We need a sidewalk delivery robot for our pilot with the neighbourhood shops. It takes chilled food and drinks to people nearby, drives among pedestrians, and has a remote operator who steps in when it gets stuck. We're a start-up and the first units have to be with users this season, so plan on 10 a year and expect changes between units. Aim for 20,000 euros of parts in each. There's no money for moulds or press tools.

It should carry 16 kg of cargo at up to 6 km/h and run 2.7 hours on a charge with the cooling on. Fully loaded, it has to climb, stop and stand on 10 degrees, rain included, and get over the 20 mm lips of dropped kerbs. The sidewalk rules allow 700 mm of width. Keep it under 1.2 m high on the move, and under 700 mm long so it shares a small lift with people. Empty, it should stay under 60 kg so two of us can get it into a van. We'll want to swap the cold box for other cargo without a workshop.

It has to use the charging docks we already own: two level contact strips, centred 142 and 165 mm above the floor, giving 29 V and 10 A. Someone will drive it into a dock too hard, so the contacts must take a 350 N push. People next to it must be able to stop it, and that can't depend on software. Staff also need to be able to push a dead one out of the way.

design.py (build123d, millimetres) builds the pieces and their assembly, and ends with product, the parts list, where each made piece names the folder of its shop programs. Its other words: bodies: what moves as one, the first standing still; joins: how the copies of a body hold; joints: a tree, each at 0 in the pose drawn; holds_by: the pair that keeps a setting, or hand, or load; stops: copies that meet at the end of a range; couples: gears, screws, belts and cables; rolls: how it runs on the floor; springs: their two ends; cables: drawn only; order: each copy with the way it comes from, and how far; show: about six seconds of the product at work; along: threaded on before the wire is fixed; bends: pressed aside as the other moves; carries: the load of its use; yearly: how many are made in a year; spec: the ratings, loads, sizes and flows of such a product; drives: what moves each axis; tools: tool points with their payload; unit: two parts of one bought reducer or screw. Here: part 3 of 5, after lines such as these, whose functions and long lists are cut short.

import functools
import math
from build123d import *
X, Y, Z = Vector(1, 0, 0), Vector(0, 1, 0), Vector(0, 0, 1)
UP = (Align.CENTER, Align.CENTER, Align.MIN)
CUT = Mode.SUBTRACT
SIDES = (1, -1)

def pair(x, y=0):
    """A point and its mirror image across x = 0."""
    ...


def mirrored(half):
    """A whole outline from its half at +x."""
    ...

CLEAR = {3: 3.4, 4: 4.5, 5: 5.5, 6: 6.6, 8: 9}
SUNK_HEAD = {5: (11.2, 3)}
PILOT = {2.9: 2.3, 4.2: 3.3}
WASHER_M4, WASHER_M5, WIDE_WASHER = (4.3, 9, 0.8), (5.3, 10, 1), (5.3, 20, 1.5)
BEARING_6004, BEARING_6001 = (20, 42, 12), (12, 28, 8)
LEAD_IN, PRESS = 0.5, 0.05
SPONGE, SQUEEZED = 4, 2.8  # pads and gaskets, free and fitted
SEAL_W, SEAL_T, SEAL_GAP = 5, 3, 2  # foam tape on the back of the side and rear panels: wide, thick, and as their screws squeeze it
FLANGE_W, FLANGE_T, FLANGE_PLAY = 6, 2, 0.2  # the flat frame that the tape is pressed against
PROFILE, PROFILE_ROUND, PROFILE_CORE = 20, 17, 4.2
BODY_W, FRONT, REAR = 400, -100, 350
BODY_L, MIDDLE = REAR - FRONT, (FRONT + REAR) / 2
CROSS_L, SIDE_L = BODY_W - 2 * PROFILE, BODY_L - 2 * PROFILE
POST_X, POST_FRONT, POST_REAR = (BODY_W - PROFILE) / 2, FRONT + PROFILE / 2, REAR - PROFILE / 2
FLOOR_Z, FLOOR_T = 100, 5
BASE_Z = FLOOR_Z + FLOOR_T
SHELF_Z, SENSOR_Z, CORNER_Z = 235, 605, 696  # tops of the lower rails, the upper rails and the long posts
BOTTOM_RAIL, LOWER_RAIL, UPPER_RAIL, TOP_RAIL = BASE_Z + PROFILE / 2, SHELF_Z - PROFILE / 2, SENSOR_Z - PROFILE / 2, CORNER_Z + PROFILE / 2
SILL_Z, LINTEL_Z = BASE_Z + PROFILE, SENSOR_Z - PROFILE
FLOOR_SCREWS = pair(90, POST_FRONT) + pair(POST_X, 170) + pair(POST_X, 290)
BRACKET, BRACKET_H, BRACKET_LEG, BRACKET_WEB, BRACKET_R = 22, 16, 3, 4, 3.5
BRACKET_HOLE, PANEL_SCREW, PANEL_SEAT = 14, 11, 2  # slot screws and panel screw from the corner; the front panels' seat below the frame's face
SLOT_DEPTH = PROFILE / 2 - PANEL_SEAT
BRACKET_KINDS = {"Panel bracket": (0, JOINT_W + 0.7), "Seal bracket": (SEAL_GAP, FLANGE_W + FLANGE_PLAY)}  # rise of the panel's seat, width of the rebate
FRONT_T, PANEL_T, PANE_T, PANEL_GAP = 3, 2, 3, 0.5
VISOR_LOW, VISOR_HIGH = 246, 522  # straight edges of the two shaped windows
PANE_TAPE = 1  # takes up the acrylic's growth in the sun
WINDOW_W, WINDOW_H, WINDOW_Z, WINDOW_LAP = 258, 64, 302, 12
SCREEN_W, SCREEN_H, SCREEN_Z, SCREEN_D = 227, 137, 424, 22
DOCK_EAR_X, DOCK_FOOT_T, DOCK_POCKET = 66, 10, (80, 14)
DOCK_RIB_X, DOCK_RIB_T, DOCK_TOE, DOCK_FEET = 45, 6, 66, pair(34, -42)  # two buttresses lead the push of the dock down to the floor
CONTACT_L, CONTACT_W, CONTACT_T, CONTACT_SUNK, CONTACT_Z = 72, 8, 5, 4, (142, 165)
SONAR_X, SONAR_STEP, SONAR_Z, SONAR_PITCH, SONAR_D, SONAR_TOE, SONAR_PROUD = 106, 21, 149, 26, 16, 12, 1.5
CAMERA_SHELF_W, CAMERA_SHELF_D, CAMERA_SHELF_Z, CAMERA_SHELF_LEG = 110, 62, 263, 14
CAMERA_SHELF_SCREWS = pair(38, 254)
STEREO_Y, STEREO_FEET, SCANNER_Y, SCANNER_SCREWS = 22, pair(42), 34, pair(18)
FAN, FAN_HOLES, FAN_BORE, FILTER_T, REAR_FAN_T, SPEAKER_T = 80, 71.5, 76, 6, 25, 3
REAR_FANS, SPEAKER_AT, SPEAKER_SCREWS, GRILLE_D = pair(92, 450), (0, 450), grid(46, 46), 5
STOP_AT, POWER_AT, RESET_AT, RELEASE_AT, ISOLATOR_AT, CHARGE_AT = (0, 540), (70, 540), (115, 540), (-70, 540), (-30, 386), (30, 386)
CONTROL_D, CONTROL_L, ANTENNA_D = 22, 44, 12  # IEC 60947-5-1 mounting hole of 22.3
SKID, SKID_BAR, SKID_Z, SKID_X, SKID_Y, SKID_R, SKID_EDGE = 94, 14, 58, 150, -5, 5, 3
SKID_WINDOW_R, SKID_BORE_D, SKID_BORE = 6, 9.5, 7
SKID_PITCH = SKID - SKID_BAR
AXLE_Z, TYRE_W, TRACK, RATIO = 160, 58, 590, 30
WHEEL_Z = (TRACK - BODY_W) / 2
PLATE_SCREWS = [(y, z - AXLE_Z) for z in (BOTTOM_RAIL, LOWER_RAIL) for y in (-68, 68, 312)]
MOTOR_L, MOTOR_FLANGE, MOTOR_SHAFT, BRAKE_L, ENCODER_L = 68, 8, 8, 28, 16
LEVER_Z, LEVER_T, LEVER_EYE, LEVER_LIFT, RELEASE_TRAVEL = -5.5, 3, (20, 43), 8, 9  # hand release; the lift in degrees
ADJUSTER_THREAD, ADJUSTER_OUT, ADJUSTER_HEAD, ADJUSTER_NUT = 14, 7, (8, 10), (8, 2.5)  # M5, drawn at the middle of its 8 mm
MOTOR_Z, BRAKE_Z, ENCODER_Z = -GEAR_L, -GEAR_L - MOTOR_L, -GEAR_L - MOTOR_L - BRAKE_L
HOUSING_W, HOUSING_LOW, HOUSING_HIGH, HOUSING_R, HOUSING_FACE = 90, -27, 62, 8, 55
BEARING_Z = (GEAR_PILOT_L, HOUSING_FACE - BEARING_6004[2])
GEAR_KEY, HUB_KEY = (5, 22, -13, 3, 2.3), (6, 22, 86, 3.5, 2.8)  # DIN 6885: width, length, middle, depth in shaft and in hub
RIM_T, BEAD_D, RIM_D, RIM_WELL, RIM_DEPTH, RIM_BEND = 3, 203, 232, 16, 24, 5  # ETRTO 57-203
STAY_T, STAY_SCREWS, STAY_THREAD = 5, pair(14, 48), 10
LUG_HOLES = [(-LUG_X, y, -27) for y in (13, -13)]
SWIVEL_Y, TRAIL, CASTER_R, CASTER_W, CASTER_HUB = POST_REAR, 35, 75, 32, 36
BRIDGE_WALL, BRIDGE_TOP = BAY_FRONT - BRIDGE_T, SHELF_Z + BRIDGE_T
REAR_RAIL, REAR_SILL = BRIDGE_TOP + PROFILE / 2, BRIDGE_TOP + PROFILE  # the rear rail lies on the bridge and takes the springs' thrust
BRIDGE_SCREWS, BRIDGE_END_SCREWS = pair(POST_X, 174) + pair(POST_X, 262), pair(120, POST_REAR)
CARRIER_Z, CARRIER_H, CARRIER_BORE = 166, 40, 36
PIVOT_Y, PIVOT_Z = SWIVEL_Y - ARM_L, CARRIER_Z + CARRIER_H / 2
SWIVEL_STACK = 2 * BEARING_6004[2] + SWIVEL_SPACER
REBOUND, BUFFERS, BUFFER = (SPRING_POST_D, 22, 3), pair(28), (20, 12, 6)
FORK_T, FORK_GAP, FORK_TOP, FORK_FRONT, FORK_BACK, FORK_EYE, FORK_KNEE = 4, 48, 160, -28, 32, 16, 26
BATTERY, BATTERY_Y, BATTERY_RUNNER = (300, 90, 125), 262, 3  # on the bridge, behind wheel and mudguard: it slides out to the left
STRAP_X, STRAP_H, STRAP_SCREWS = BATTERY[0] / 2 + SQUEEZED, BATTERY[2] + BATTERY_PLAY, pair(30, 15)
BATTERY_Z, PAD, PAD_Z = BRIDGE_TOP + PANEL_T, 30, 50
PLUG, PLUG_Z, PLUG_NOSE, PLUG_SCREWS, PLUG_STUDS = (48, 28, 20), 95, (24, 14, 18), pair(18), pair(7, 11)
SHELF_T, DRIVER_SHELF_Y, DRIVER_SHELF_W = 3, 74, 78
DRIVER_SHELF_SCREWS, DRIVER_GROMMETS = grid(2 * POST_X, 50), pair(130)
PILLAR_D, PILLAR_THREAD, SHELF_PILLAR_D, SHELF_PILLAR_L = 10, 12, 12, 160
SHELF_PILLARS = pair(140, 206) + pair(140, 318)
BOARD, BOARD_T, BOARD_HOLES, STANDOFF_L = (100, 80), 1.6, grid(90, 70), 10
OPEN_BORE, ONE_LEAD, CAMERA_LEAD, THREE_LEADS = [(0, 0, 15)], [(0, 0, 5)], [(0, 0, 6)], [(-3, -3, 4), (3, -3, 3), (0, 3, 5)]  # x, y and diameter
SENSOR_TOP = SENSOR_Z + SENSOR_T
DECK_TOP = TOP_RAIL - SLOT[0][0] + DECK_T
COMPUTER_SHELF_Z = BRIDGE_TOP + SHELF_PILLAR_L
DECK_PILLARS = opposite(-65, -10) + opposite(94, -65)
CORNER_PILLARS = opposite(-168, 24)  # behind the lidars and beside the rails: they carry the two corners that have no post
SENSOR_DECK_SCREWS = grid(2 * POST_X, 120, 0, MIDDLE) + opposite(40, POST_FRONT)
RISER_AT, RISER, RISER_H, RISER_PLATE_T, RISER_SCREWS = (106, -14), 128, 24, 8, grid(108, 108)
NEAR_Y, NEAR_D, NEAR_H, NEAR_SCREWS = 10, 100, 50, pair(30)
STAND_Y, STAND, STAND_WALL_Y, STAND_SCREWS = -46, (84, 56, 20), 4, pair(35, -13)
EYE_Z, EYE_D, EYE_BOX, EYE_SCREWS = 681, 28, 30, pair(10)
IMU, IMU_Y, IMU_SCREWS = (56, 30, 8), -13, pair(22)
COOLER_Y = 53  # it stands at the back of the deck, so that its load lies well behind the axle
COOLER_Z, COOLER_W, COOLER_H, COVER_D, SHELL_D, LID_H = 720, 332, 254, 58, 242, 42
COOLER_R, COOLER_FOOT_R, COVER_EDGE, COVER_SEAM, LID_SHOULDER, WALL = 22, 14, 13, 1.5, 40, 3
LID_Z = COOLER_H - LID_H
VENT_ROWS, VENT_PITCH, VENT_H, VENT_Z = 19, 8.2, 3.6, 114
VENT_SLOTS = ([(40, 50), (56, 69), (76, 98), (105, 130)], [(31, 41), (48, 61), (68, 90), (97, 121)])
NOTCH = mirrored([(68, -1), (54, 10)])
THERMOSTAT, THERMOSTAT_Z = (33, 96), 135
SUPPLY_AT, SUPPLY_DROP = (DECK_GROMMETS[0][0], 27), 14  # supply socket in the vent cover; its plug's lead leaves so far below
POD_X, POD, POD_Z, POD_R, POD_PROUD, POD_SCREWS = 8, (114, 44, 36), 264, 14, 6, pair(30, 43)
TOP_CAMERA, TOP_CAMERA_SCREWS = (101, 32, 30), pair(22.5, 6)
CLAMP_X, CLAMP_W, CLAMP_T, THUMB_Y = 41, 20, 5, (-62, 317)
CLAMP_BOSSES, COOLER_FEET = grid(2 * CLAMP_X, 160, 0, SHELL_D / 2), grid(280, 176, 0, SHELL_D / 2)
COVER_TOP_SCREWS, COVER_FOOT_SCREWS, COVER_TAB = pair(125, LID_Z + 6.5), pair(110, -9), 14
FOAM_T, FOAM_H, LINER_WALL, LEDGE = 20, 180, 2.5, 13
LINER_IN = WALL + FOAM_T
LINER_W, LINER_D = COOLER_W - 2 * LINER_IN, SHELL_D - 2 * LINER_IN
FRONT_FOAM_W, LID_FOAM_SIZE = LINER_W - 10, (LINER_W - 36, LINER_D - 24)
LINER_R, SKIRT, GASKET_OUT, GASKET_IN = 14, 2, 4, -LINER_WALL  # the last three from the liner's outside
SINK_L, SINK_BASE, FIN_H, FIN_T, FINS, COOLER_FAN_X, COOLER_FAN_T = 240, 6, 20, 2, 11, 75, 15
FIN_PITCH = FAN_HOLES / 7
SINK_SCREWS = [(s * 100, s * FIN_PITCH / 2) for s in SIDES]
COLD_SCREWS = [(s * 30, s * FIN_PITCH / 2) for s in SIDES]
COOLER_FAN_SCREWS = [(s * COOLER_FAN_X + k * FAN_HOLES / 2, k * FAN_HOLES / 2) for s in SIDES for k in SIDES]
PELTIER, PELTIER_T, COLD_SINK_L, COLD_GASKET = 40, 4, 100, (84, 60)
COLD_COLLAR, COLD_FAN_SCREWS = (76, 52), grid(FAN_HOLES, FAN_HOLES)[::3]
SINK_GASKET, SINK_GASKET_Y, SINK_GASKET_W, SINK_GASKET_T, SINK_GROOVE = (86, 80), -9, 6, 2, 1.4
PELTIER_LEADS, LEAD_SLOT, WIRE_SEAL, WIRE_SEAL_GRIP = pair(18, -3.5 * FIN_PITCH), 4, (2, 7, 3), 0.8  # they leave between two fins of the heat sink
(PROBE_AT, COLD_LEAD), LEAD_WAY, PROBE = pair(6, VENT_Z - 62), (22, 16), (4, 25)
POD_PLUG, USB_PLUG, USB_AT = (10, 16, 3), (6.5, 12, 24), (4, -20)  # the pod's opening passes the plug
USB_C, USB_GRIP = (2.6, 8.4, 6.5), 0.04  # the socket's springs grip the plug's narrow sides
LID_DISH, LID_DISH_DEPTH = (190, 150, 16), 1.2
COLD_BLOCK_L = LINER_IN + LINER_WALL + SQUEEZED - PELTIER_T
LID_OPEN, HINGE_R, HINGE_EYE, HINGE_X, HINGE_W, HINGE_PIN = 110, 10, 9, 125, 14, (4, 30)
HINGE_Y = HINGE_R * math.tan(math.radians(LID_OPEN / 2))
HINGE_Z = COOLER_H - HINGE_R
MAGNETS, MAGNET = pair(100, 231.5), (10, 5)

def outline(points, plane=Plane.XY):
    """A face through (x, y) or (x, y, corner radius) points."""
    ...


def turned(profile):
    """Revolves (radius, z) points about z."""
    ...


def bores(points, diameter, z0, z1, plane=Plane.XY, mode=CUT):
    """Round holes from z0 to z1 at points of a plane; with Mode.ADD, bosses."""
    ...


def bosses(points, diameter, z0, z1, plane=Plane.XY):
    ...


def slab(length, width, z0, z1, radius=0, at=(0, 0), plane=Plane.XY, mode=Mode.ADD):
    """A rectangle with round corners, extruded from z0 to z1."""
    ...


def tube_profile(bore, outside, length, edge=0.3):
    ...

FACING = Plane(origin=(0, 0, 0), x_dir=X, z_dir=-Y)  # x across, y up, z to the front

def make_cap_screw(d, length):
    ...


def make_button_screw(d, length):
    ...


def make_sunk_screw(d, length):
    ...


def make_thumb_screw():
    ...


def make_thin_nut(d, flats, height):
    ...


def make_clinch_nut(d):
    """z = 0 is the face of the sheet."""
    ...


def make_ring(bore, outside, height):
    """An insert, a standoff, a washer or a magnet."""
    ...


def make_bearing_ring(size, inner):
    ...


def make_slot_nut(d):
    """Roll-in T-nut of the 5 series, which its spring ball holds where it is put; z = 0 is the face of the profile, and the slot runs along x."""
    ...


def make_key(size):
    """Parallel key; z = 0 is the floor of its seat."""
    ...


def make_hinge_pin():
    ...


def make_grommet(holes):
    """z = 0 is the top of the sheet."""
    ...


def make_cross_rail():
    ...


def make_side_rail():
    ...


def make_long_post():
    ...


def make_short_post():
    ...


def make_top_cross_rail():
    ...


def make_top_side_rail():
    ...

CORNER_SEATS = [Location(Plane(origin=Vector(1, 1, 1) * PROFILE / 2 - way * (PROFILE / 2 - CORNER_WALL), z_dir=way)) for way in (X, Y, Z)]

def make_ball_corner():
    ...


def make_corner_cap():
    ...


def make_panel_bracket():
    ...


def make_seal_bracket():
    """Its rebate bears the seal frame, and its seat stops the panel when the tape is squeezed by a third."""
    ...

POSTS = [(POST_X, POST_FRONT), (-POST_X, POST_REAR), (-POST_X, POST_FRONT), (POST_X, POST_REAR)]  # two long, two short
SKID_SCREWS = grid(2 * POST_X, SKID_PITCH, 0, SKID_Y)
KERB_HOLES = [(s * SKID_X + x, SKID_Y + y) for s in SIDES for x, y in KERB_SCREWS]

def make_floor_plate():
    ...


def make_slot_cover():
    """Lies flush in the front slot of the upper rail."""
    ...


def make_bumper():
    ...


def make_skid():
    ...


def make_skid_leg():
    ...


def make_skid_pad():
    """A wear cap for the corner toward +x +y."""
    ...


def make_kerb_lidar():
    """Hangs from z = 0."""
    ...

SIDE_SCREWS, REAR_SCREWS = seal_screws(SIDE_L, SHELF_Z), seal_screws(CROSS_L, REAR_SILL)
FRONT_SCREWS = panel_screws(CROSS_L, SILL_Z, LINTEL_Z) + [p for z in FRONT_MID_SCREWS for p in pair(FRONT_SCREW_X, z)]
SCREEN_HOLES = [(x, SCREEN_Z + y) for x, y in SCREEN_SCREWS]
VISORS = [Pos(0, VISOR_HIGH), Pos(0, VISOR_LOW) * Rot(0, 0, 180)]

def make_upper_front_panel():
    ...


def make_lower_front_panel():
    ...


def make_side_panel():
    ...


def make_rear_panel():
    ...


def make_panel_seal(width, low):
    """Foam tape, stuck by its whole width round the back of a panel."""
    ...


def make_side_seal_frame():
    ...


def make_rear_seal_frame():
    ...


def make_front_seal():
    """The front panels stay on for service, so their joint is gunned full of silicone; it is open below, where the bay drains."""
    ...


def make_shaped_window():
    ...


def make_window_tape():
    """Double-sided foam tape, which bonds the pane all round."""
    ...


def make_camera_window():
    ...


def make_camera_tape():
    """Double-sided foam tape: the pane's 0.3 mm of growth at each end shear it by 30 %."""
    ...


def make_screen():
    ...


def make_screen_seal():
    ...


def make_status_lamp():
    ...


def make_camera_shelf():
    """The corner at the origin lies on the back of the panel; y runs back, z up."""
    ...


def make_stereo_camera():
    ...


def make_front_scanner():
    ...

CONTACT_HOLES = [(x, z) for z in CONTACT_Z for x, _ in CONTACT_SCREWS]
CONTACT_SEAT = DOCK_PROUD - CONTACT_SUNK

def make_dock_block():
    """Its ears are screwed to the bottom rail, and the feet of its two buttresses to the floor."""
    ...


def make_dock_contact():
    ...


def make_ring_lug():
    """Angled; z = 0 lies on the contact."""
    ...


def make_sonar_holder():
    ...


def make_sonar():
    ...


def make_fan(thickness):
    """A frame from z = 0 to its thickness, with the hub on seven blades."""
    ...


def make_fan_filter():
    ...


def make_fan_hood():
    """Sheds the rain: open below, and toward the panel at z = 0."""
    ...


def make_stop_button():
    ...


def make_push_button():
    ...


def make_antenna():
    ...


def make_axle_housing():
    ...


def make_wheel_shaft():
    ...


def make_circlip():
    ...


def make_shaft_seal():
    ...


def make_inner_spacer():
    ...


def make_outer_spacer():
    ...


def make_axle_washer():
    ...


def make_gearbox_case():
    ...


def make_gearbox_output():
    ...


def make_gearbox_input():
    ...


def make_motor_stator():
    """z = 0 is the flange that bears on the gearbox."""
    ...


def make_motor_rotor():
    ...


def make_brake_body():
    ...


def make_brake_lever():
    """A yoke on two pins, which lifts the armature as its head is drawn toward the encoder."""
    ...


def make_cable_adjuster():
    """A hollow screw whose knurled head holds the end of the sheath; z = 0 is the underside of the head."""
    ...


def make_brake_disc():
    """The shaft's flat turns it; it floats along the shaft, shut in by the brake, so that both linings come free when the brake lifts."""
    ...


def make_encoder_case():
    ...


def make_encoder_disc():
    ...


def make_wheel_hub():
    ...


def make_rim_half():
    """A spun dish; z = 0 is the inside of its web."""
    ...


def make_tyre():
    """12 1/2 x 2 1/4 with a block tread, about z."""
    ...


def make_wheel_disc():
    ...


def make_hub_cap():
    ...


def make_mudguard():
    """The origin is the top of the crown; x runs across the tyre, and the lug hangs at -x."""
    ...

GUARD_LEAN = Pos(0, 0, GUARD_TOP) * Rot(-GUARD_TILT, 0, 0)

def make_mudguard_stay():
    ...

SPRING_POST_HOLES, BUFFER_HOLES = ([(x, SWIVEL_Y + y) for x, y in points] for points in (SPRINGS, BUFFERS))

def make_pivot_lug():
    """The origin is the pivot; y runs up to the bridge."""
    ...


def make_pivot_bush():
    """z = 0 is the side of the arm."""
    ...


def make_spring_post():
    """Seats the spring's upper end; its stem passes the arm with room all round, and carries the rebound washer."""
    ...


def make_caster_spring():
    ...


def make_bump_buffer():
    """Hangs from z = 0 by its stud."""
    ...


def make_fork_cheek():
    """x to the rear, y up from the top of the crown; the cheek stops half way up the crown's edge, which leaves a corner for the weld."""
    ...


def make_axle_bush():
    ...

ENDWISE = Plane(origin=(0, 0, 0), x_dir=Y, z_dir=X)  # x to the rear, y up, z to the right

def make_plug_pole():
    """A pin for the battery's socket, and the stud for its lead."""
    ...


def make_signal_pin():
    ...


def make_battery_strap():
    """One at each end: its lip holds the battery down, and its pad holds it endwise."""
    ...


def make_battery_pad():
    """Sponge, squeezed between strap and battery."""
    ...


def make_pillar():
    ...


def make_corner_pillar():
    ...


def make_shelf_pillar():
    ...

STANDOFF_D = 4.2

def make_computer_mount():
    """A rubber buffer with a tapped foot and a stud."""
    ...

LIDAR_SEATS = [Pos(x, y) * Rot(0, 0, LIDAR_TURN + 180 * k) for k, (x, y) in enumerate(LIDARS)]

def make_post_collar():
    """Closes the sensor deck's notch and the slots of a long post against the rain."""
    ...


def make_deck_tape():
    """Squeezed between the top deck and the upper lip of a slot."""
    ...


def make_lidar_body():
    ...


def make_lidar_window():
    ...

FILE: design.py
def make_riser():
    with BuildPart() as riser:
        slab(RISER - 4, RISER - 4, 0, RISER_H, 6)
        slab(RISER - 4 - 2 * WALL, RISER - 4 - 2 * WALL, 0, RISER_H, 3, mode=CUT)
        bosses(RISER_SCREWS, 13, 0, RISER_H)
        bores(RISER_SCREWS, CLEAR[4], 0, RISER_H)
    return riser.part


NEAR_HOLES = [(x, NEAR_Y + y) for x, y in NEAR_SCREWS]


def make_riser_plate():
    with BuildPart() as plate:
        slab(RISER, RISER, 0, RISER_PLATE_T, 5)
        bores(RISER_SCREWS, 4, 0, RISER_PLATE_T)
        bores(NEAR_HOLES, CLEAR[4], 0, RISER_PLATE_T)
        slab(40, 76, 0, RISER_PLATE_T, 16, (0, NEAR_Y), mode=CUT)
        bores([(DECK_PILLARS[2][0] - RISER_AT[0], DECK_PILLARS[2][1] - RISER_AT[1])], PILLAR_D + 1, 0, RISER_PLATE_T)
    return plate.part


def make_near_lidar():
    r = NEAR_D / 2
    with BuildPart() as lidar:
        turned([(0, -10), (5.5, -10), (5.5, 0), (r, 0), (r, 6), (r - 1.5, 7), (r - 1.5, NEAR_H - 6), (r, NEAR_H - 5), (r, NEAR_H, 2), (0, NEAR_H)])
        bores(NEAR_SCREWS, 4, 0, 9)
    return lidar.part


EYE_UP = EYE_Z - SENSOR_TOP
IMU_HOLES = [(x, IMU_Y + y) for x, y in IMU_SCREWS]


def make_camera_stand():
    with BuildPart() as stand:
        slab(*STAND[:2], 0, STAND[2], 5)
        extrude(outline(mirrored([(STAND[0] / 2 - 7, STAND[2]), (EYE_BOX / 2 + 3, EYE_UP + EYE_BOX / 2, 5)]), FACING.offset(-STAND_WALL_Y)), 6, dir=Y)
        slab(30, STAND[1] - 10, 0, STAND[2] - WALL, 4, mode=CUT)
        bores([(x, EYE_UP) for x, _ in EYE_SCREWS], CLEAR[3], -STAND_WALL_Y, -STAND_WALL_Y - 6, FACING)
        bores([(0, EYE_UP), (0, STAND[2] + 6)], 10, -STAND_WALL_Y, -STAND_WALL_Y - 6, FACING)
        bores(STAND_SCREWS, CLEAR[4], 0, STAND[2])
        bores(IMU_HOLES, PILOT[2.9], STAND[2] - 12, STAND[2])
    return stand.part


def make_front_camera():
    """Looks along z from its back at z = 0."""
    with BuildPart() as camera:
        slab(EYE_BOX, EYE_BOX, 0, EYE_BOX, 3)
        turned([(0, EYE_BOX), (10, EYE_BOX), (10, 45), (6, 48), (0, 49)])
        bores(EYE_SCREWS, 3, 0, 7)
    return camera.part


def make_lens_ring():
    with BuildPart() as lens_ring:
        turned([(r, z + EYE_BOX) for r, z in tube_profile(20, EYE_D, 16, 1)])
    return lens_ring.part


def make_inertial_unit():
    with BuildPart() as unit:
        slab(*IMU[:2], 0, IMU[2], 3)
        bores(IMU_SCREWS, CLEAR[3], 0, IMU[2])
    return unit.part


# ---------------------------------------------------------------- cooler


def cooler_plan(inset, z, front=0):
    half, radius = COOLER_W / 2 - inset, COOLER_R - inset
    return outline(mirrored([(half, front + inset), (half, SHELL_D - inset, radius)]), Plane.XY.offset(z))


def on_cooler_wall(points):
    return [(x, VENT_Z + y) for x, y in points]


def peltier_window(y0, y1):
    slab(PELTIER + 1, PELTIER + 1, -y1, -y0, 0, (0, VENT_Z), FACING, CUT)
    bores(on_cooler_wall(COLD_SCREWS), CLEAR[5], -y1, -y0, FACING)


def round_the_element(grow, z0, z1, at, plane=Plane.XY):
    """The band of the heat sink's gasket, grown on both edges."""
    with BuildPart(mode=Mode.PRIVATE) as band:
        for out, mode in ((grow, Mode.ADD), (-grow - SINK_GASKET_W, CUT)):
            slab(SINK_GASKET[0] + 2 * out, SINK_GASKET[1] + 2 * out, z0, z1, SINK_GASKET_W + 3 + out, at, plane, mode)
    return band.part


def make_cooler_shell():
    clamp_top, deck = DECK_TOP + CLAMP_T - COOLER_Z, DECK_TOP - COOLER_Z
    with BuildPart() as shell:
        for inset, mode in ((0, Mode.ADD), (WALL, CUT)):
            with BuildPart(mode=mode) as box:
                extrude(cooler_plan(inset, inset), LID_Z - WALL - inset)
                fillet([e for e in box.edges().group_by(Axis.Z)[0] if e.center().Y > inset + 1], COOLER_FOOT_R - inset)
        slab(COOLER_W, LEDGE, LID_Z - 2 * WALL, LID_Z, at=(0, LEDGE / 2))
        bosses(COOLER_FEET, 20, deck, 1)
        bores(COOLER_FEET, 14, deck, 0)
        bosses(CLAMP_BOSSES, 16, clamp_top, 1)
        bores(CLAMP_BOSSES, 6, clamp_top, WALL)
        peltier_window(0, WALL)
        for x, y in PELTIER_LEADS:  # short slots inside the gasket
            slab(LEAD_SLOT, LEAD_SLOT - y, -WALL, 0, 0, (x, VENT_Z + (y - LEAD_SLOT) / 2), FACING, CUT)
        add(round_the_element(0.5, -SINK_GROOVE, 0, (0, VENT_Z + SINK_GASKET_Y), FACING), mode=CUT)
        bores([COLD_LEAD, PROBE_AT], WIRE_SEAL[1], -WALL, 0, FACING)
        bores(on_cooler_wall(SINK_SCREWS), CLEAR[4], -WALL, 0, FACING)
        for x, z in COVER_TOP_SCREWS:  # ears whose screws are reached under the open lid
            slab(COVER_TAB + 6, 30, 0, WALL, 4, (x, z - 8), FACING)
        bores(COVER_TOP_SCREWS, CLEAR[4], 0, WALL, FACING)
        for x, y in COVER_FOOT_SCREWS:
            slab(COVER_TAB, COVER_TAB + 4, WALL, WALL + 16, 2, (x, y + 2))
        bores(COVER_FOOT_SCREWS, PILOT[4.2], 0, WALL + 16)
    return shell.part


POD_FRONT = COVER_D + POD_PROUD
POD_HOLES = [(POD_X + x, y - POD_FRONT) for x, y in POD_SCREWS]


def make_vent_cover():
    with BuildPart() as cover:
        for inset, mode in ((0, Mode.ADD), (WALL, CUT)):
            half = COOLER_W / 2 - inset
            with BuildPart(mode=mode) as box:
                extrude(outline(mirrored([(half, inset, COOLER_FOOT_R - inset), (half, COOLER_H - inset, COOLER_R - inset)]), FACING), COVER_D - inset)
                fillet(box.edges().group_by(Axis.Y)[0], COVER_EDGE - inset)
                if not inset:
                    fillet(box.edges().group_by(Axis.Y)[-1], COVER_SEAM)
                slab(POD[0] + 0.6 + 2 * inset, POD[1] + 2 * inset, POD_FRONT - POD[2] - 0.3 - inset, POD_FRONT, POD_R + inset, (POD_X, POD_Z), FACING, CUT)
                extrude(outline([(x, z + 1.3 * inset) for x, z in NOTCH], FACING.offset(8 - inset)), COVER_D, mode=CUT)
        bores([SUPPLY_AT], ANTENNA_D + 0.5, COVER_D - WALL, COVER_D, FACING)
        bosses(COVER_TOP_SCREWS, 10, WALL, COVER_D - 2, FACING)
        bores(COVER_TOP_SCREWS, PILOT[4.2], WALL, WALL + 16, FACING)
        bores(COVER_FOOT_SCREWS, CLEAR[4], 0, WALL)
        fans, mouth = pair(COOLER_FAN_X, VENT_Z), SINK_BASE + FIN_H + COOLER_FAN_T + 1
        bosses(fans, FAN, mouth, COVER_D - WALL, FACING)  # collars: the fans draw outside air, not their own
        bores(fans, FAN_BORE, mouth, COVER_D - WALL, FACING)
        bosses(POD_HOLES, 8, COOLER_H - 13, COOLER_H - 1)
        bores(POD_HOLES, PILOT[2.9], COOLER_H - 11, COOLER_H)
        for s in SIDES:  # hinge lugs
            low, high, tip = HINGE_Z - HINGE_EYE, HINGE_Z + HINGE_EYE, HINGE_Y + HINGE_EYE
            lug = [(2 - COVER_D, high, COVER_EDGE - 1.5), (2 - COVER_D, low), (tip, low, HINGE_EYE - 0.1), (tip, high, HINGE_EYE - 0.1)]
            extrude(outline(lug, Plane.YZ.offset(s * HINGE_X)), HINGE_W / 2, both=True)
        bores([(HINGE_Y, HINGE_Z)], HINGE_PIN[0] + 0.4, -COOLER_W / 2, COOLER_W / 2, Plane.YZ)
        with BuildSketch(FACING.offset(COVER_D)):
            for first, slots in enumerate(VENT_SLOTS):
                for start, end in slots:
                    with Locations(*[p for row in range(first, VENT_ROWS, 2) for p in pair((start + end) / 2, VENT_Z + (row - VENT_ROWS // 2) * VENT_PITCH)]):
                        SlotOverall(end - start, VENT_H)
            with Locations((0, THERMOSTAT_Z)):
                Rectangle(THERMOSTAT[0] - 3.6, THERMOSTAT[1] - 3.6)
        extrude(amount=-WALL, mode=CUT)
    return cover.part


def make_thermostat():
    """z = 0 is the front of the vent cover."""
    width, height = THERMOSTAT
    with BuildPart() as unit:
        slab(width, height, 0, 1.5, 1.5)
        slab(width - 4, height - 4, -24, 0)
        barb = [(width / 2 - 2, -WALL - 0.2), (width / 2 - 1.3, -WALL - 0.2), (width / 2 - 2, -10)]
        extrude(outline(mirrored(barb), Plane.XZ), 12, both=True)
        slab(24, 8, 1.5, 4, 2, (0, 38))
        bosses([(0, 18)], 15, 1.5, 3)
        slab(17, 40, 0.7, 1.5, 1, (0, -16), mode=CUT)
    return unit.part


def make_supply_socket():
    """z = 0 is the front of the vent cover; the plug snaps into the groove of the nose."""
    neck = ANTENNA_D / 2
    with BuildPart() as socket:
        turned([(0, -16), (5, -16), (5, -14), (neck, -14), (neck, 0), (9, 0), (9, 3), (neck, 3), (neck, 6), (neck - 0.5, 6), (neck - 0.5, 7.5), (neck, 7.5), (neck, 10), (0, 10)])
    return socket.part


def make_supply_plug():
    """Angled: its lead leaves downward, 16 ahead of the vent cover."""
    with BuildPart() as plug:
        bosses([(0, 0)], 18, 3, 24)
        bosses([(0, 16)], 10, 0, SUPPLY_DROP, Plane.XZ)
        for d, z0, z1 in ((ANTENNA_D + 0.2, 3, 6.2), (ANTENNA_D - 0.8, 6.2, 7.3), (ANTENNA_D + 0.2, 7.3, 10.2)):
            bores([(0, 0)], d, z0, z1)
    return plug.part


def make_cooler_probe():
    """Stands in the air that returns to the cold sink; z = 0 is the inside of the liner."""
    diameter, length = PROBE
    with BuildPart() as probe:
        turned([(0, -6), (diameter / 2, -6), (diameter / 2, 0), (4, 0), (4, 1), (diameter / 2, 1), (diameter / 2, length - 6, 1), (0, length - 6)])
    return probe.part

def make_cooler_liner():
    at, top = (0, SHELL_D / 2), LID_Z
    with BuildPart() as liner:
        extrude(cooler_plan(0, top - WALL, LEDGE + 0.2), WALL)
        for inset, mode in ((0, Mode.ADD), (LINER_WALL, CUT)):
            with BuildPart(mode=mode) as tub:
                slab(LINER_W - 2 * inset, LINER_D - 2 * inset, LINER_IN + inset, top, LINER_R - inset, at)
                fillet(tub.edges().group_by(Axis.Z)[0], 8 - inset)
        bosses(MAGNETS, 14, top - MAGNET[1] - 2, top)
        bores(MAGNETS, MAGNET[0] + 0.2, top - MAGNET[1], top)
        peltier_window(LINER_IN, LINER_IN + LINER_WALL)
        bores([COLD_LEAD, PROBE_AT], PROBE[0] + 0.2, -LINER_IN, -LINER_IN - LINER_WALL, FACING)  # the fan's lead and the probe are sealed in with silicone
    return liner.part


def round_the_mouth(grow, z0, z1, at=(0, 0), mode=Mode.ADD):
    """The plan of the liner's tub, grown all round."""
    slab(LINER_W + 2 * grow, LINER_D + 2 * grow, z0, z1, LINER_R + grow, at, mode=mode)


def make_cooler_lid():
    front, axis = HINGE_Y - HINGE_R, HINGE_Z - LID_Z
    with BuildPart() as lid:
        for inset, mode in ((0, Mode.ADD), (WALL, CUT)):
            half = COOLER_W / 2 - inset
            with BuildPart(mode=mode) as box:
                ends = ((front + inset, COOLER_R), (SHELL_D - inset, LID_SHOULDER))
                loft([outline(mirrored([(half, 0), (half, LID_H - inset, shoulder - inset)]), FACING.offset(-y)) for y, shoulder in ends], ruled=True)
                fillet([e for e in box.edges().group_by(Axis.Y)[-1] if e.center().Z > 0.1], COOLER_R - inset)
                if inset:
                    with BuildPart(mode=CUT):  # a skirt for the lid plate
                        round_the_mouth(SKIRT, SQUEEZED + PANEL_T, LID_H, (0, SHELL_D / 2))
                        round_the_mouth(0, SQUEEZED + PANEL_T, LID_H, (0, SHELL_D / 2), CUT)
        notch, floor = 2 * HINGE_Y + 0.5, axis - HINGE_EYE - 0.7
        for s in SIDES:  # knuckles
            slab(36, notch + WALL - front, floor - WALL, LID_H - 1, at=(s * HINGE_X, (notch + WALL + front) / 2))
            slab(HINGE_W + 1, notch, floor, LID_H, at=(s * HINGE_X, notch / 2), mode=CUT)
            bores([(HINGE_Y, axis)], HINGE_PIN[0] - PRESS, s * (HINGE_X - HINGE_PIN[1] / 2), s * COOLER_W / 2, Plane.YZ)
        bosses(MAGNETS, 16, 0, LID_H - 14)
        bores(MAGNETS, MAGNET[0] + 0.2, 0, MAGNET[1])
        slab(*LID_DISH[:2], LID_H - LID_DISH_DEPTH, LID_H, LID_DISH[2], (0, SHELL_D / 2), mode=CUT)
        slab(80, 14, 4, 8, 5, (0, SHELL_D + 4))  # grip
        side = [(front, 2.2), (HINGE_Y, 0), (SHELL_D + 20, 0), (SHELL_D + 20, LID_H), (front, LID_H, HINGE_R)]
        extrude(outline(side, Plane.YZ), COOLER_W, both=True, mode=Mode.INTERSECT)
    return lid.part


def make_floor_foam():
    with BuildPart() as foam:
        slab(LINER_W, LINER_D, 0, FOAM_T, 2)
    return foam.part


def make_side_foam():
    with BuildPart() as foam:
        slab(LINER_D, FOAM_H, 0, FOAM_T, 2)
    return foam.part


def make_rear_foam():
    with BuildPart() as foam:
        slab(LINER_W, FOAM_H, 0, FOAM_T, 2)
    return foam.part


def make_front_foam():
    """About the Peltier element; its window takes the two collars."""
    with BuildPart() as foam:
        slab(FRONT_FOAM_W, FOAM_H, 0, FOAM_T, 2, (0, LINER_IN + FOAM_H / 2 - VENT_Z))
        slab(*COLD_COLLAR, 0, FOAM_T, 2, mode=CUT)
        slab(*LEAD_WAY, 0, FOAM_T, 2, (0, COLD_LEAD[1] - VENT_Z), mode=CUT)
        bores(SINK_SCREWS, 20, 0, FOAM_T)
    return foam.part


def make_cold_collar():
    """Closed-cell foam; two of them lie close round element and cold block, and leave no room for damp air."""
    with BuildPart() as collar:
        slab(*COLD_COLLAR, 0, FOAM_T / 2, 2)
        slab(PELTIER, PELTIER, 0, FOAM_T / 2, mode=CUT)
        bores(COLD_SCREWS, 8, 0, FOAM_T / 2)
    return collar.part


def make_sink_gasket():
    """Closed-cell foam between heat sink and shell, round the element, its leads and its two screws."""
    with BuildPart() as gasket:
        add(round_the_element(0, 0, SINK_GASKET_T, (0, 0)))
    return gasket.part


def make_lid_foam():
    with BuildPart() as foam:
        slab(*LID_FOAM_SIZE, 0, FOAM_T, 2)
    return foam.part


def make_lid_plate():
    with BuildPart() as plate:
        round_the_mouth(GASKET_OUT, 0, PANEL_T)
    return plate.part


def make_lid_gasket():
    """Soft foam, 4 kPa as squeezed: it asks 12 N of the magnets, which hold 55 N."""
    with BuildPart() as gasket:
        round_the_mouth(GASKET_OUT, 0, SPONGE)
        round_the_mouth(GASKET_IN, 0, SPONGE, mode=CUT)
    return gasket.part


def sink_section():
    """x up the cooler's wall, y out from it."""
    with BuildSketch() as section:
        Rectangle((FINS - 1) * FIN_PITCH + FIN_T, SINK_BASE, align=(Align.CENTER, Align.MIN))
        with GridLocations(FIN_PITCH, 0, FINS, 1):
            Rectangle(FIN_T, SINK_BASE + FIN_H, align=(Align.CENTER, Align.MIN))
    return section.sketch


SINK_HOLES = SINK_SCREWS + COLD_SCREWS + COOLER_FAN_SCREWS


def make_heat_sink():
    with BuildPart() as sink:
        extrude(Plane.YZ * sink_section(), SINK_L / 2, both=True)
        bores(SINK_HOLES, 4, 0, SINK_BASE)
        bores(PELTIER_LEADS, WIRE_SEAL[1], 0, SINK_BASE)
    return sink.part


def make_peltier_element():
    with BuildPart() as element:
        Box(PELTIER, PELTIER, PELTIER_T, align=UP)
    return element.part


def make_cold_block():
    with BuildPart() as block:
        Box(PELTIER, PELTIER, COLD_BLOCK_L, align=UP)
    return block.part


COLD_SINK_HOLES = [(x, -y) for x, y in COLD_SCREWS]


def make_cold_sink():
    """Faces the other way; its two screws clamp block and element to the heat sink, with thermal paste between."""
    with BuildPart() as sink:
        extrude(Plane.YZ * sink_section(), COLD_SINK_L / 2, both=True)
        bores(COLD_SINK_HOLES, CLEAR[4], 0, SINK_BASE)
        bores(COLD_FAN_SCREWS, 4, 0, SINK_BASE)
    return sink.part


def make_cold_gasket():
    with BuildPart() as gasket:
        slab(*COLD_GASKET, 0, SPONGE, 5)
        slab(PELTIER + 2, PELTIER + 2, 0, SPONGE, 1, mode=CUT)
        bores(COLD_SCREWS, CLEAR[5], 0, SPONGE)
    return gasket.part


def make_camera_pod():
    """The origin is the middle of its front; z points forward and y up."""
    width, height, depth = POD
    roof = COOLER_H - POD_Z
    with BuildPart() as pod:
        slab(width, height, -depth, 0, POD_R)
        fillet(pod.edges().group_by(Axis.Z)[-1], 2)
        slab(TOP_CAMERA[0] + 0.6, TOP_CAMERA[1] + 0.6, -depth + 4, 0, 9.3, mode=CUT)
        slab(76, WALL, -depth - 14, -depth, at=(0, roof + WALL / 2))  # tab
        bores([(x, -y) for x, y in POD_SCREWS], CLEAR[3], -roof, -roof - WALL, Plane.XZ)
        bores(TOP_CAMERA_SCREWS, CLEAR[3], -depth, 4 - depth)
        slab(*POD_PLUG[:2], TOP_CAMERA[0] / 2 - 2, width / 2, POD_PLUG[2], USB_AT, Plane.YZ, CUT)
    return pod.part


def make_top_camera():
    width, height, depth = TOP_CAMERA
    with BuildPart() as camera:
        slab(width, height, 0, depth, 9)
        bosses([(-3, 0)], 22, depth, depth + 1.5)
        bores([(-3, 0)], 17, depth + 0.5, depth + 1.5)
        bores(pair(38), 9, depth - 1, depth)
        slab(8, 24, depth - 1, depth, 2, (17, 0), mode=CUT)
        bores(TOP_CAMERA_SCREWS, 3, 0, 6)
        slab(USB_C[0], USB_C[1] - USB_GRIP, width / 2 - USB_C[2], width / 2, 1.2, (USB_AT[0], USB_AT[1] + POD[2] - 4), Plane.YZ, CUT)
    return camera.part


def make_camera_plug():
    """z = 0 is the side of the camera."""
    with BuildPart() as plug:
        slab(*USB_PLUG[:2], 0, USB_PLUG[2], 3)
        slab(*USB_C[:2], -USB_C[2], 0, 1.2)
    return plug.part


CLAMP_HOLES = [(0, COOLER_Y + y) for x, y in CLAMP_BOSSES if x > 0]


def make_case_clamp():
    """A bar under the cooler; thumb screws hold its ends to the deck."""
    with BuildPart() as bar:
        slab(CLAMP_W, THUMB_Y[1] - THUMB_Y[0] + CLAMP_W, 0, CLAMP_T, 6, (0, sum(THUMB_Y) / 2))
        bores([(0, y) for y in THUMB_Y], CLEAR[5], 0, CLAMP_T)
        with Locations(*[Pos(x, y) * Rot(180, 0, 0) for x, y in CLAMP_HOLES]):
            CounterSinkHole(CLEAR[5] / 2, SUNK_HEAD[5][0] / 2, CLAMP_T, 90)
    return bar.part


# ---------------------------------------------------------------- places

WORLD, OVER = Location(), Rot(180, 0, 0)


def seat(origin, normal, along):
    return Location(Plane(origin=origin, x_dir=along, z_dir=normal))


def spots(base, points, z=0, turn=WORLD):
    """Places at points of a base's xy plane; OVER turns them to face down."""
    return [base * Pos(x, y, z) * turn for x, y in points]


def each(bases, points=((0, 0),), z=0, turn=WORLD):
    return [place for base in bases for place in spots(base, points, z, turn)]


def slot_seats(points, z, normal):
    """Places on the top or bottom of the level rails, with x along the slot."""
    return [seat((x, y, z), normal, Y if abs(x) == POST_X else X) for x, y in points]


# Frame
CORNER_TURNS = (-90, 90, 180, 0)
POST_PLACES = [Pos(x, y, BASE_Z) * Rot(0, 0, turn) for (x, y), turn in zip(POSTS, CORNER_TURNS)]
CROSS_RAILS = [seat((-CROSS_L / 2, y, z), X, Y) for y, z in ((POST_FRONT, BOTTOM_RAIL), (POST_REAR, REAR_RAIL), (POST_FRONT, UPPER_RAIL), (POST_REAR, UPPER_RAIL))]
SIDE_RAILS = [seat((s * POST_X, FRONT + PROFILE, z), Y, X) for z in (BOTTOM_RAIL, LOWER_RAIL, UPPER_RAIL) for s in SIDES]
TOP_CROSS_RAILS = [seat((-s * CROSS_L / 2, y, TOP_RAIL), X * s, Z) for s, y in zip(SIDES, (POST_FRONT, POST_REAR))]
TOP_SIDE_RAILS = [seat((s * POST_X, MIDDLE - s * SIDE_L / 2, TOP_RAIL), Y * s, Z) for s in SIDES]
CORNERS = [post * Pos(-PROFILE / 2, -PROFILE / 2, CORNER_Z - BASE_Z) for post in POST_PLACES]
CORNER_SCREWS = [corner * place for corner in CORNERS for place in CORNER_SEATS[:2]] + [corner * CORNER_SEATS[2] for corner in CORNERS[:2]]
POST_SCREWS = spots(WORLD, POSTS, FLOOR_Z, OVER) + spots(WORLD, POSTS[2:], SENSOR_TOP)
FLOOR_SEATS = slot_seats(FLOOR_SCREWS, BASE_Z, -Z)
SKID_SEATS = slot_seats(SKID_SCREWS, BASE_Z, -Z)
BRIDGE_SEATS = slot_seats(BRIDGE_SCREWS, SHELF_Z, Z) + slot_seats(BRIDGE_END_SCREWS, BRIDGE_TOP, -Z)
SPRING_POST_SEATS = slot_seats(SPRING_POST_HOLES, BRIDGE_TOP, -Z)
SHELF_SEATS = slot_seats([(x, DRIVER_SHELF_Y + y) for x, y in DRIVER_SHELF_SCREWS], SHELF_Z, Z)
SENSOR_SEATS = slot_seats(SENSOR_DECK_SCREWS, SENSOR_Z, Z)
DOCK_SEATS = slot_seats(pair(DOCK_EAR_X, POST_FRONT), SILL_Z, Z)
PLATE_SEATS = [seat((s * BODY_W / 2, y, AXLE_Z + z), X * s, Y) for s in SIDES for y, z in PLATE_SCREWS]
SKIDS = [Pos(s * SKID_X, SKID_Y, SKID_Z) * Rot(0, 0, 90 - 90 * s) for s in SIDES]
SKID_PADS = [skid * Rot(0, 0, 90 * k) * Pos(SKID_PITCH / 2, SKID_PITCH / 2) for skid in SKIDS for k in range(4)]
KERB_LIDARS = spots(WORLD, pair(SKID_X, SKID_Y), FLOOR_Z)

# Panels: each face has z outward and y up
FRONT_FACE, REAR_FACE = seat((0, FRONT + PANEL_SEAT, 0), -Y, X), seat((0, REAR, 0), Y, -X)
SIDE_FACES = [seat((s * BODY_W / 2, MIDDLE, 0), X * s, Y * s) for s in SIDES]
BAYS = [(FRONT_FACE, FRONT_SCREWS, FRONT_T, "Panel bracket")] + [(face, screws, PANEL_T, "Seal bracket") for face, screws in zip(SIDE_FACES + [REAR_FACE], [SIDE_SCREWS] * 2 + [REAR_SCREWS])]
SEAL_FRAMES = each(SIDE_FACES + [REAR_FACE], z=-SEAL_GAP - FLANGE_T)


def bracket_at(face, x, y, in_corner):
    """The bracket behind a panel screw, and the seats of its slot nuts: on the post, on the rail, or in a corner on both."""
    across, upright = X * -math.copysign(1, x), Y * (-1 if y == LINTEL_Z - PANEL_SCREW else 1)
    corner = Vector(x, y) - (across + upright) * PANEL_SCREW
    legs = [(upright, across)] * (x != 0) + [(across, upright)] * (in_corner or x == 0)
    return face * seat(corner, -Z, across if across.cross(upright).Z < 0 else upright), [face * seat(corner + leg * BRACKET_HOLE - Z * SLOT_DEPTH, normal, leg) for leg, normal in legs]


BRACKET_SETS = sorted(((k >= 4, kind, *bracket_at(face * Pos(0, 0, -BRACKET_KINDS[kind][0]), x, y, k < 4)) for face, screws, _, kind in BAYS for k, (x, y) in enumerate(screws)),
                      key=lambda s: (s[0], round(s[2].position.Z)))  # lower corners, upper corners, then all others
BRACKETS = {kind: [place for _, name, place, _ in BRACKET_SETS if name == kind] for kind in BRACKET_KINDS}
BRACKET_SEATS = [place for *_, seats in BRACKET_SETS for place in seats]
NUTS_M4 = BRACKET_SEATS + DOCK_SEATS
DOCK_WASHERS = each(DOCK_SEATS + spots(WORLD, DOCK_FEET, BASE_Z), z=DOCK_FOOT_T)
NUTS_M5 = FLOOR_SEATS + SKID_SEATS + PLATE_SEATS + BRIDGE_SEATS + SPRING_POST_SEATS + SHELF_SEATS + SENSOR_SEATS
PANEL_SCREW_PLACES = [place for face, screws, thickness, _ in BAYS for place in spots(face, screws, thickness)]
SONAR_HOLDERS = [FRONT_FACE * Pos(s * SONAR_X, SONAR_Z) * Rot(0, 0, 90 - 90 * s) for s in SIDES]
TERMINAL_PLACES = spots(FRONT_FACE, [(0, z) for z in CONTACT_Z], CONTACT_SEAT, OVER)
RELEASE = REAR_FACE * Pos(*RELEASE_AT, PANEL_T)
REAR_FAN_PLACES = [REAR_FACE * Pos(*REAR_FANS[0]) * OVER, REAR_FACE * Pos(*REAR_FANS[1], -REAR_FAN_T)]  # one blows in, one out
CAMERA_SHELF = Pos(0, FRONT + PANEL_SEAT, CAMERA_SHELF_Z)
STEREO_PLACE, SCANNER_PLACE = CAMERA_SHELF * Pos(0, STEREO_Y), CAMERA_SHELF * Pos(0, SCANNER_Y, -PANEL_T)

# Drives: right, then left
DRIVES = [seat((s * BODY_W / 2, 0, AXLE_Z), X * s, Y * s) for s in SIDES]
MOTORS, BRAKES, ENCODERS = (each(DRIVES, z=z) for z in (MOTOR_Z, BRAKE_Z, ENCODER_Z))
ADJUSTERS = each(BRAKES, [LEVER_EYE], -BRAKE_L - ADJUSTER_OUT, OVER)
AXLE_BEARINGS = [drive * Pos(0, 0, z) for drive in DRIVES for z in BEARING_Z]
RIMS = [drive * Pos(0, 0, WHEEL_Z) * turn * Pos(0, 0, RIM_T) for drive in DRIVES for turn in (OVER, WORLD)]
GUARDS = [Pos(s * TRACK / 2, 0, 0) * GUARD_LEAN * Rot(0, 0, 90 - 90 * s) for s in SIDES]
GUARD_INSERTS = [guard * seat(hole, -X, Y) for guard in GUARDS for hole in LUG_HOLES]
STAYS = [seat((s * (BODY_W / 2 + HOUSING_FACE + STAY_T / 2) - STAY_T / 2, 0, AXLE_Z), X, Y) for s in SIDES]

# Caster
SWIVEL = Pos(0, SWIVEL_Y, 0)
CARRIER, FORK = SWIVEL * Pos(0, 0, CARRIER_Z), SWIVEL * Pos(0, 0, FORK_TOP)
CHEEKS = [FORK * seat((s * (FORK_GAP + FORK_T) / 2 - FORK_T / 2, 0, 0), X, Y) for s in SIDES]
SWIVEL_BEARINGS = [CARRIER * Pos(0, 0, z) for z in (0, SWIVEL_STACK - BEARING_6004[2])]
KINGPIN_END = CARRIER * Pos(0, 0, SWIVEL_STACK)
PIVOT = [seat((0, PIVOT_Y, PIVOT_Z), X * s, Y * s) for s in SIDES]
CASTER_AXLE = [seat((0, SWIVEL_Y + TRAIL, CASTER_R), X * s, Y) for s in SIDES]
CASTER_BEARINGS = each(CASTER_AXLE, z=CASTER_HUB / 2 - BEARING_6001[2])

# Electronics and deck
BATTERY_PLACE, DRIVER_SHELF = Pos(0, BATTERY_Y, BATTERY_Z), Pos(0, DRIVER_SHELF_Y, SHELF_Z)
STRAPS = [BATTERY_PLACE * Rot(0, 0, 90 - 90 * s) * Pos(STRAP_X, 0) for s in SIDES]
BATTERY_PLUG = STRAPS[0] * Location(ENDWISE) * Pos(0, PLUG_Z, PANEL_T)
SHELF_TOP = COMPUTER_SHELF_Z + SHELF_T
BOARD_Z = COMPUTER_SHELF_Z + STANDOFF_L
PILLAR_SCREWS = (spots(WORLD, SHELF_PILLARS, SHELF_Z, OVER) + spots(WORLD, SHELF_PILLARS, SHELF_TOP)
                 + spots(WORLD, DECK_PILLARS + CORNER_PILLARS, SENSOR_Z, OVER) + spots(WORLD, DECK_PILLARS + CORNER_PILLARS, DECK_TOP))
DECK_TAPES = [Pos(0, MIDDLE, DECK_TOP) * Rot(0, 0, 90 * k) * Pos(0, span / 2 + 1) for k, span in enumerate((SIDE_L, CROSS_L) * 2)]
LIDAR_PLACES = [Pos(0, 0, SENSOR_TOP) * place for place in LIDAR_SEATS]
RISER_TOP = Pos(*RISER_AT, SENSOR_TOP + RISER_H)
STAND_PLACE = Pos(0, STAND_Y, SENSOR_TOP)
EYE = seat((0, STAND_Y + STAND_WALL_Y, EYE_Z), -Y, X)

# Cooler: WALL_FACE lies on the front of the shell, about the Peltier element, with z to the front
COOLER = Pos(0, COOLER_Y, COOLER_Z)
COOLER_FACE = COOLER * Location(FACING)
WALL_FACE = COOLER_FACE * Pos(0, VENT_Z)
POD_PLACE = COOLER_FACE * Pos(POD_X, POD_Z, POD_FRONT)
FLOOR_FOAM, LID_FOAM = (COOLER * Pos(0, SHELL_D / 2, z) for z in (WALL, COOLER_H - LINER_IN))
SIDE_FOAMS = [COOLER * seat((s * LINER_W / 2, SHELL_D / 2, LINER_IN + FOAM_H / 2), X * s, Y) for s in SIDES]
COLD_Z = -PELTIER_T - COLD_BLOCK_L
COLD_FACE, LID_PLATE = WALL_FACE * Pos(0, 0, COLD_Z) * OVER, COOLER * Pos(0, SHELL_D / 2, LID_Z + SQUEEZED)
WIRE_SEALS = spots(WALL_FACE, PELTIER_LEADS, SINK_BASE - WIRE_SEAL[2]) + spots(COOLER_FACE, [COLD_LEAD, PROBE_AT], -WALL)
HINGE_PINS = [COOLER * seat((s * (HINGE_X - HINGE_PIN[1] / 2), HINGE_Y, HINGE_Z), X * s, Y) for s in SIDES]
CLAMPS = spots(WORLD, pair(CLAMP_X), DECK_TOP)


if __name__ == "__main__":
    long_post, short_post, cross_rail, side_rail = make_long_post(), make_short_post(), make_cross_rail(), make_side_rail()
    top_cross_rail, top_side_rail, ball_corner, corner_cap = make_top_cross_rail(), make_top_side_rail(), make_ball_corner(), make_corner_cap()
    bracket, seal_bracket, nut_m4, nut_m5, pillar = make_panel_bracket(), make_seal_bracket(), make_slot_nut(4), make_slot_nut(5), make_pillar()
    side_seal_frame, push_button, stop_button, adjuster, adjuster_nut = make_side_seal_frame(), make_push_button(), make_stop_button(), make_cable_adjuster(), make_thin_nut(5, *ADJUSTER_NUT)
    signal_pin, cold_collar, wire_seal = make_signal_pin(), make_cold_collar(), make_ring(WIRE_SEAL[0], WIRE_SEAL[1] + WIRE_SEAL_GRIP, WIRE_SEAL[2])
    shelf_pillar, corner_pillar, washer_m5, washer_m4, ring_lug = make_shelf_pillar(), make_corner_pillar(), make_ring(*WASHER_M5), make_ring(*WASHER_M4), make_ring_lug()
    side_seal, window_tape, deck_tape, post_collar, fan_hood = make_panel_seal(SIDE_L, SHELF_Z), make_window_tape(), make_deck_tape(), make_post_collar(), make_fan_hood()
    skid, skid_leg, skid_pad, kerb_lidar = make_skid(), make_skid_leg(), make_skid_pad(), make_kerb_lidar()
    side_panel, shaped_window, contact = make_side_panel(), make_shaped_window(), make_dock_contact()
    sonar_holder, sonar, antenna, brake_lever = make_sonar_holder(), make_sonar(), make_antenna(), make_brake_lever()
    rear_fan, cooler_fan, fan_filter = make_fan(REAR_FAN_T), make_fan(COOLER_FAN_T), make_fan_filter()
    control_nut, antenna_nut = make_thin_nut(CONTROL_D, 27, 5), make_thin_nut(ANTENNA_D, 18, 6)
    housing, shaft, circlip, seal, hub = make_axle_housing(), make_wheel_shaft(), make_circlip(), make_shaft_seal(), make_wheel_hub()
    inner_spacer, outer_spacer, gear_key, hub_key = make_inner_spacer(), make_outer_spacer(), make_key(GEAR_KEY), make_key(HUB_KEY)
    inner_6004, outer_6004, inner_6001, outer_6001 = (make_bearing_ring(size, inner) for size in (BEARING_6004, BEARING_6001) for inner in (True, False))
    gear_case, gear_output, gear_input = make_gearbox_case(), make_gearbox_output(), make_gearbox_input()
    stator, rotor, brake_body, brake_disc = make_motor_stator(), make_motor_rotor(), make_brake_body(), make_brake_disc()
    encoder_case, encoder_disc, axle_washer = make_encoder_case(), make_encoder_disc(), make_axle_washer()
    rim, tyre, wheel_disc, hub_cap, mudguard, stay = make_rim_half(), make_tyre(), make_wheel_disc(), make_hub_cap(), make_mudguard(), make_mudguard_stay()
    pivot_lug, pivot_bush, spring, cheek, axle_bush = make_pivot_lug(), make_pivot_bush(), make_caster_spring(), make_fork_cheek(), make_axle_bush()
    spring_post, rebound_washer, wide_washer, bump_buffer = make_spring_post(), make_ring(*REBOUND), make_ring(*WIDE_WASHER), make_bump_buffer()
    strap, grommet, lead_grommet, camera_grommet = make_battery_strap(), make_grommet(OPEN_BORE), make_grommet(ONE_LEAD), make_grommet(CAMERA_LEAD)
    insert_m4, insert_m5, standoff, magnet = make_ring(4, 5, -6), make_ring(5, 6, -8), make_ring(3, STANDOFF_D, STANDOFF_L), make_ring(0, *MAGNET)
    mount, lidar_body, lidar_window, plug_pole = make_computer_mount(), make_lidar_body(), make_lidar_window(), make_plug_pole()
    battery_pad, side_foam, hinge_pin, clamp, thumb_screw = make_battery_pad(), make_side_foam(), make_hinge_pin(), make_case_clamp(), make_thumb_screw()

    assembly = Compound(children=[
        Pos(0, 0, FLOOR_Z) * make_floor_plate(),  # Floor plate-1
        *[place * long_post for place in POST_PLACES[:2]],  # Long post
        *[place * short_post for place in POST_PLACES[2:]],  # Short post
        *[place * cross_rail for place in CROSS_RAILS],  # Cross rail
        *[place * side_rail for place in SIDE_RAILS],  # Side rail
        *[place * top_cross_rail for place in TOP_CROSS_RAILS],  # Top cross rail
        *[place * top_side_rail for place in TOP_SIDE_RAILS],  # Top side rail
        *[place * ball_corner for place in CORNERS],  # Ball corner
        *[place * corner_cap for place in CORNERS],  # Corner cap
        *[place * make_sunk_screw(5, 16) for place in CORNER_SCREWS],  # Corner screw
        *[place * make_button_screw(5, 16) for place in POST_SCREWS],  # Post screw
        *[place * make_button_screw(5, 10) for place in each(FLOOR_SEATS, z=FLOOR_T)],  # Floor screw
        *[place * bracket for place in BRACKETS["Panel bracket"]],  # Panel bracket
        *[place * seal_bracket for place in BRACKETS["Seal bracket"]],  # Seal bracket
        *[place * make_cap_screw(4, 8) for place in each(BRACKET_SEATS, z=BRACKET_LEG)],  # Bracket screw
        *[place * nut_m4 for place in NUTS_M4],  # Slot nut M4
        *[place * nut_m5 for place in NUTS_M5],  # Slot nut M5
        seat((CROSS_L / 2, FRONT, BOTTOM_RAIL), -X, -Y) * make_bumper(),  # Bumper-1

        seat((CROSS_L / 2, FRONT, UPPER_RAIL), -X, -Y) * make_slot_cover(),  # Slot cover-1
        *[place * skid for place in SKIDS],  # Skid
        *[place * skid_leg for place in spots(WORLD, SKID_SCREWS, SKID_Z + SKID_BAR)],  # Skid leg
        *[place * skid_pad for place in SKID_PADS],  # Skid pad
        *[place * make_cap_screw(5, 45) for place in each(SKID_SEATS, z=BASE_Z - SKID_Z - SKID_BORE)],  # Skid screw
        *[place * kerb_lidar for place in KERB_LIDARS],  # Kerb lidar
        *[place * make_cap_screw(4, 10) for place in spots(WORLD, KERB_HOLES, BASE_Z)],  # Kerb lidar screw

        FRONT_FACE * make_upper_front_panel(),  # Upper front panel-1
        FRONT_FACE * make_lower_front_panel(),  # Lower front panel-1
        *[place * side_panel for place in SIDE_FACES],  # Side panel
        REAR_FACE * make_rear_panel(),  # Rear panel-1
        *[place * side_seal_frame for place in SEAL_FRAMES[:2]],  # Side seal frame
        SEAL_FRAMES[2] * make_rear_seal_frame(),  # Rear seal frame-1
        FRONT_FACE * make_front_seal(),  # Front seal-1
        *[place * side_seal for place in SIDE_FACES],  # Side seal
        REAR_FACE * make_panel_seal(CROSS_L, REAR_SILL),  # Rear seal-1
        *[place * make_button_screw(4, 8) for place in PANEL_SCREW_PLACES],  # Panel screw
        *[FRONT_FACE * place * Pos(0, 0, -PANE_TAPE) * window_tape for place in VISORS],  # Window tape
        *[FRONT_FACE * place * Pos(0, 0, -PANE_TAPE - PANE_T) * shaped_window for place in VISORS],  # Shaped window
        FRONT_FACE * Pos(0, WINDOW_Z, -PANE_TAPE) * make_camera_tape(),  # Camera tape-1
        FRONT_FACE * Pos(0, WINDOW_Z, -PANE_TAPE - PANE_T) * make_camera_window(),  # Camera window-1
        FRONT_FACE * Pos(0, VISOR_HIGH + 27, -PANE_TAPE - PANE_T) * make_status_lamp(),  # Status lamp-1
        FRONT_FACE * Pos(0, SCREEN_Z) * make_screen(),  # Screen-1
        FRONT_FACE * Pos(0, SCREEN_Z) * make_screen_seal(),  # Screen seal-1
        *[place * make_button_screw(4, 8) for place in spots(FRONT_FACE, SCREEN_HOLES, FRONT_T)],  # Screen screw
        CAMERA_SHELF * make_camera_shelf(),  # Camera shelf-1
        *[place * make_clinch_nut(3) for place in spots(FRONT_FACE, CAMERA_SHELF_SCREWS, -PANEL_T, OVER)],  # Camera shelf nut
        *[place * make_button_screw(3, 8) for place in spots(FRONT_FACE, CAMERA_SHELF_SCREWS, FRONT_T)],  # Camera shelf screw
        STEREO_PLACE * make_stereo_camera(),  # Stereo camera-1
        SCANNER_PLACE * make_front_scanner(),  # Front scanner-1
        *[place * make_button_screw(4, 8) for place in spots(SCANNER_PLACE, SCANNER_SCREWS, PANEL_T) + spots(STEREO_PLACE, STEREO_FEET, -PANEL_T, OVER)],  # Sensor screw
        FRONT_FACE * make_dock_block(),  # Dock block-1
        *[place * washer_m4 for place in DOCK_WASHERS],  # Dock washer
        *[place * make_cap_screw(4, 16) for place in each(DOCK_WASHERS, z=WASHER_M4[2])],  # Dock screw
        *[place * contact for place in spots(FRONT_FACE, [(0, z) for z in CONTACT_Z], CONTACT_SEAT)],  # Dock contact
        *[place * make_cap_screw(3, 6) for place in spots(FRONT_FACE, CONTACT_HOLES, CONTACT_SEAT - WALL, OVER)],  # Contact screw
        *[place * ring_lug for place in TERMINAL_PLACES],  # Ring lug
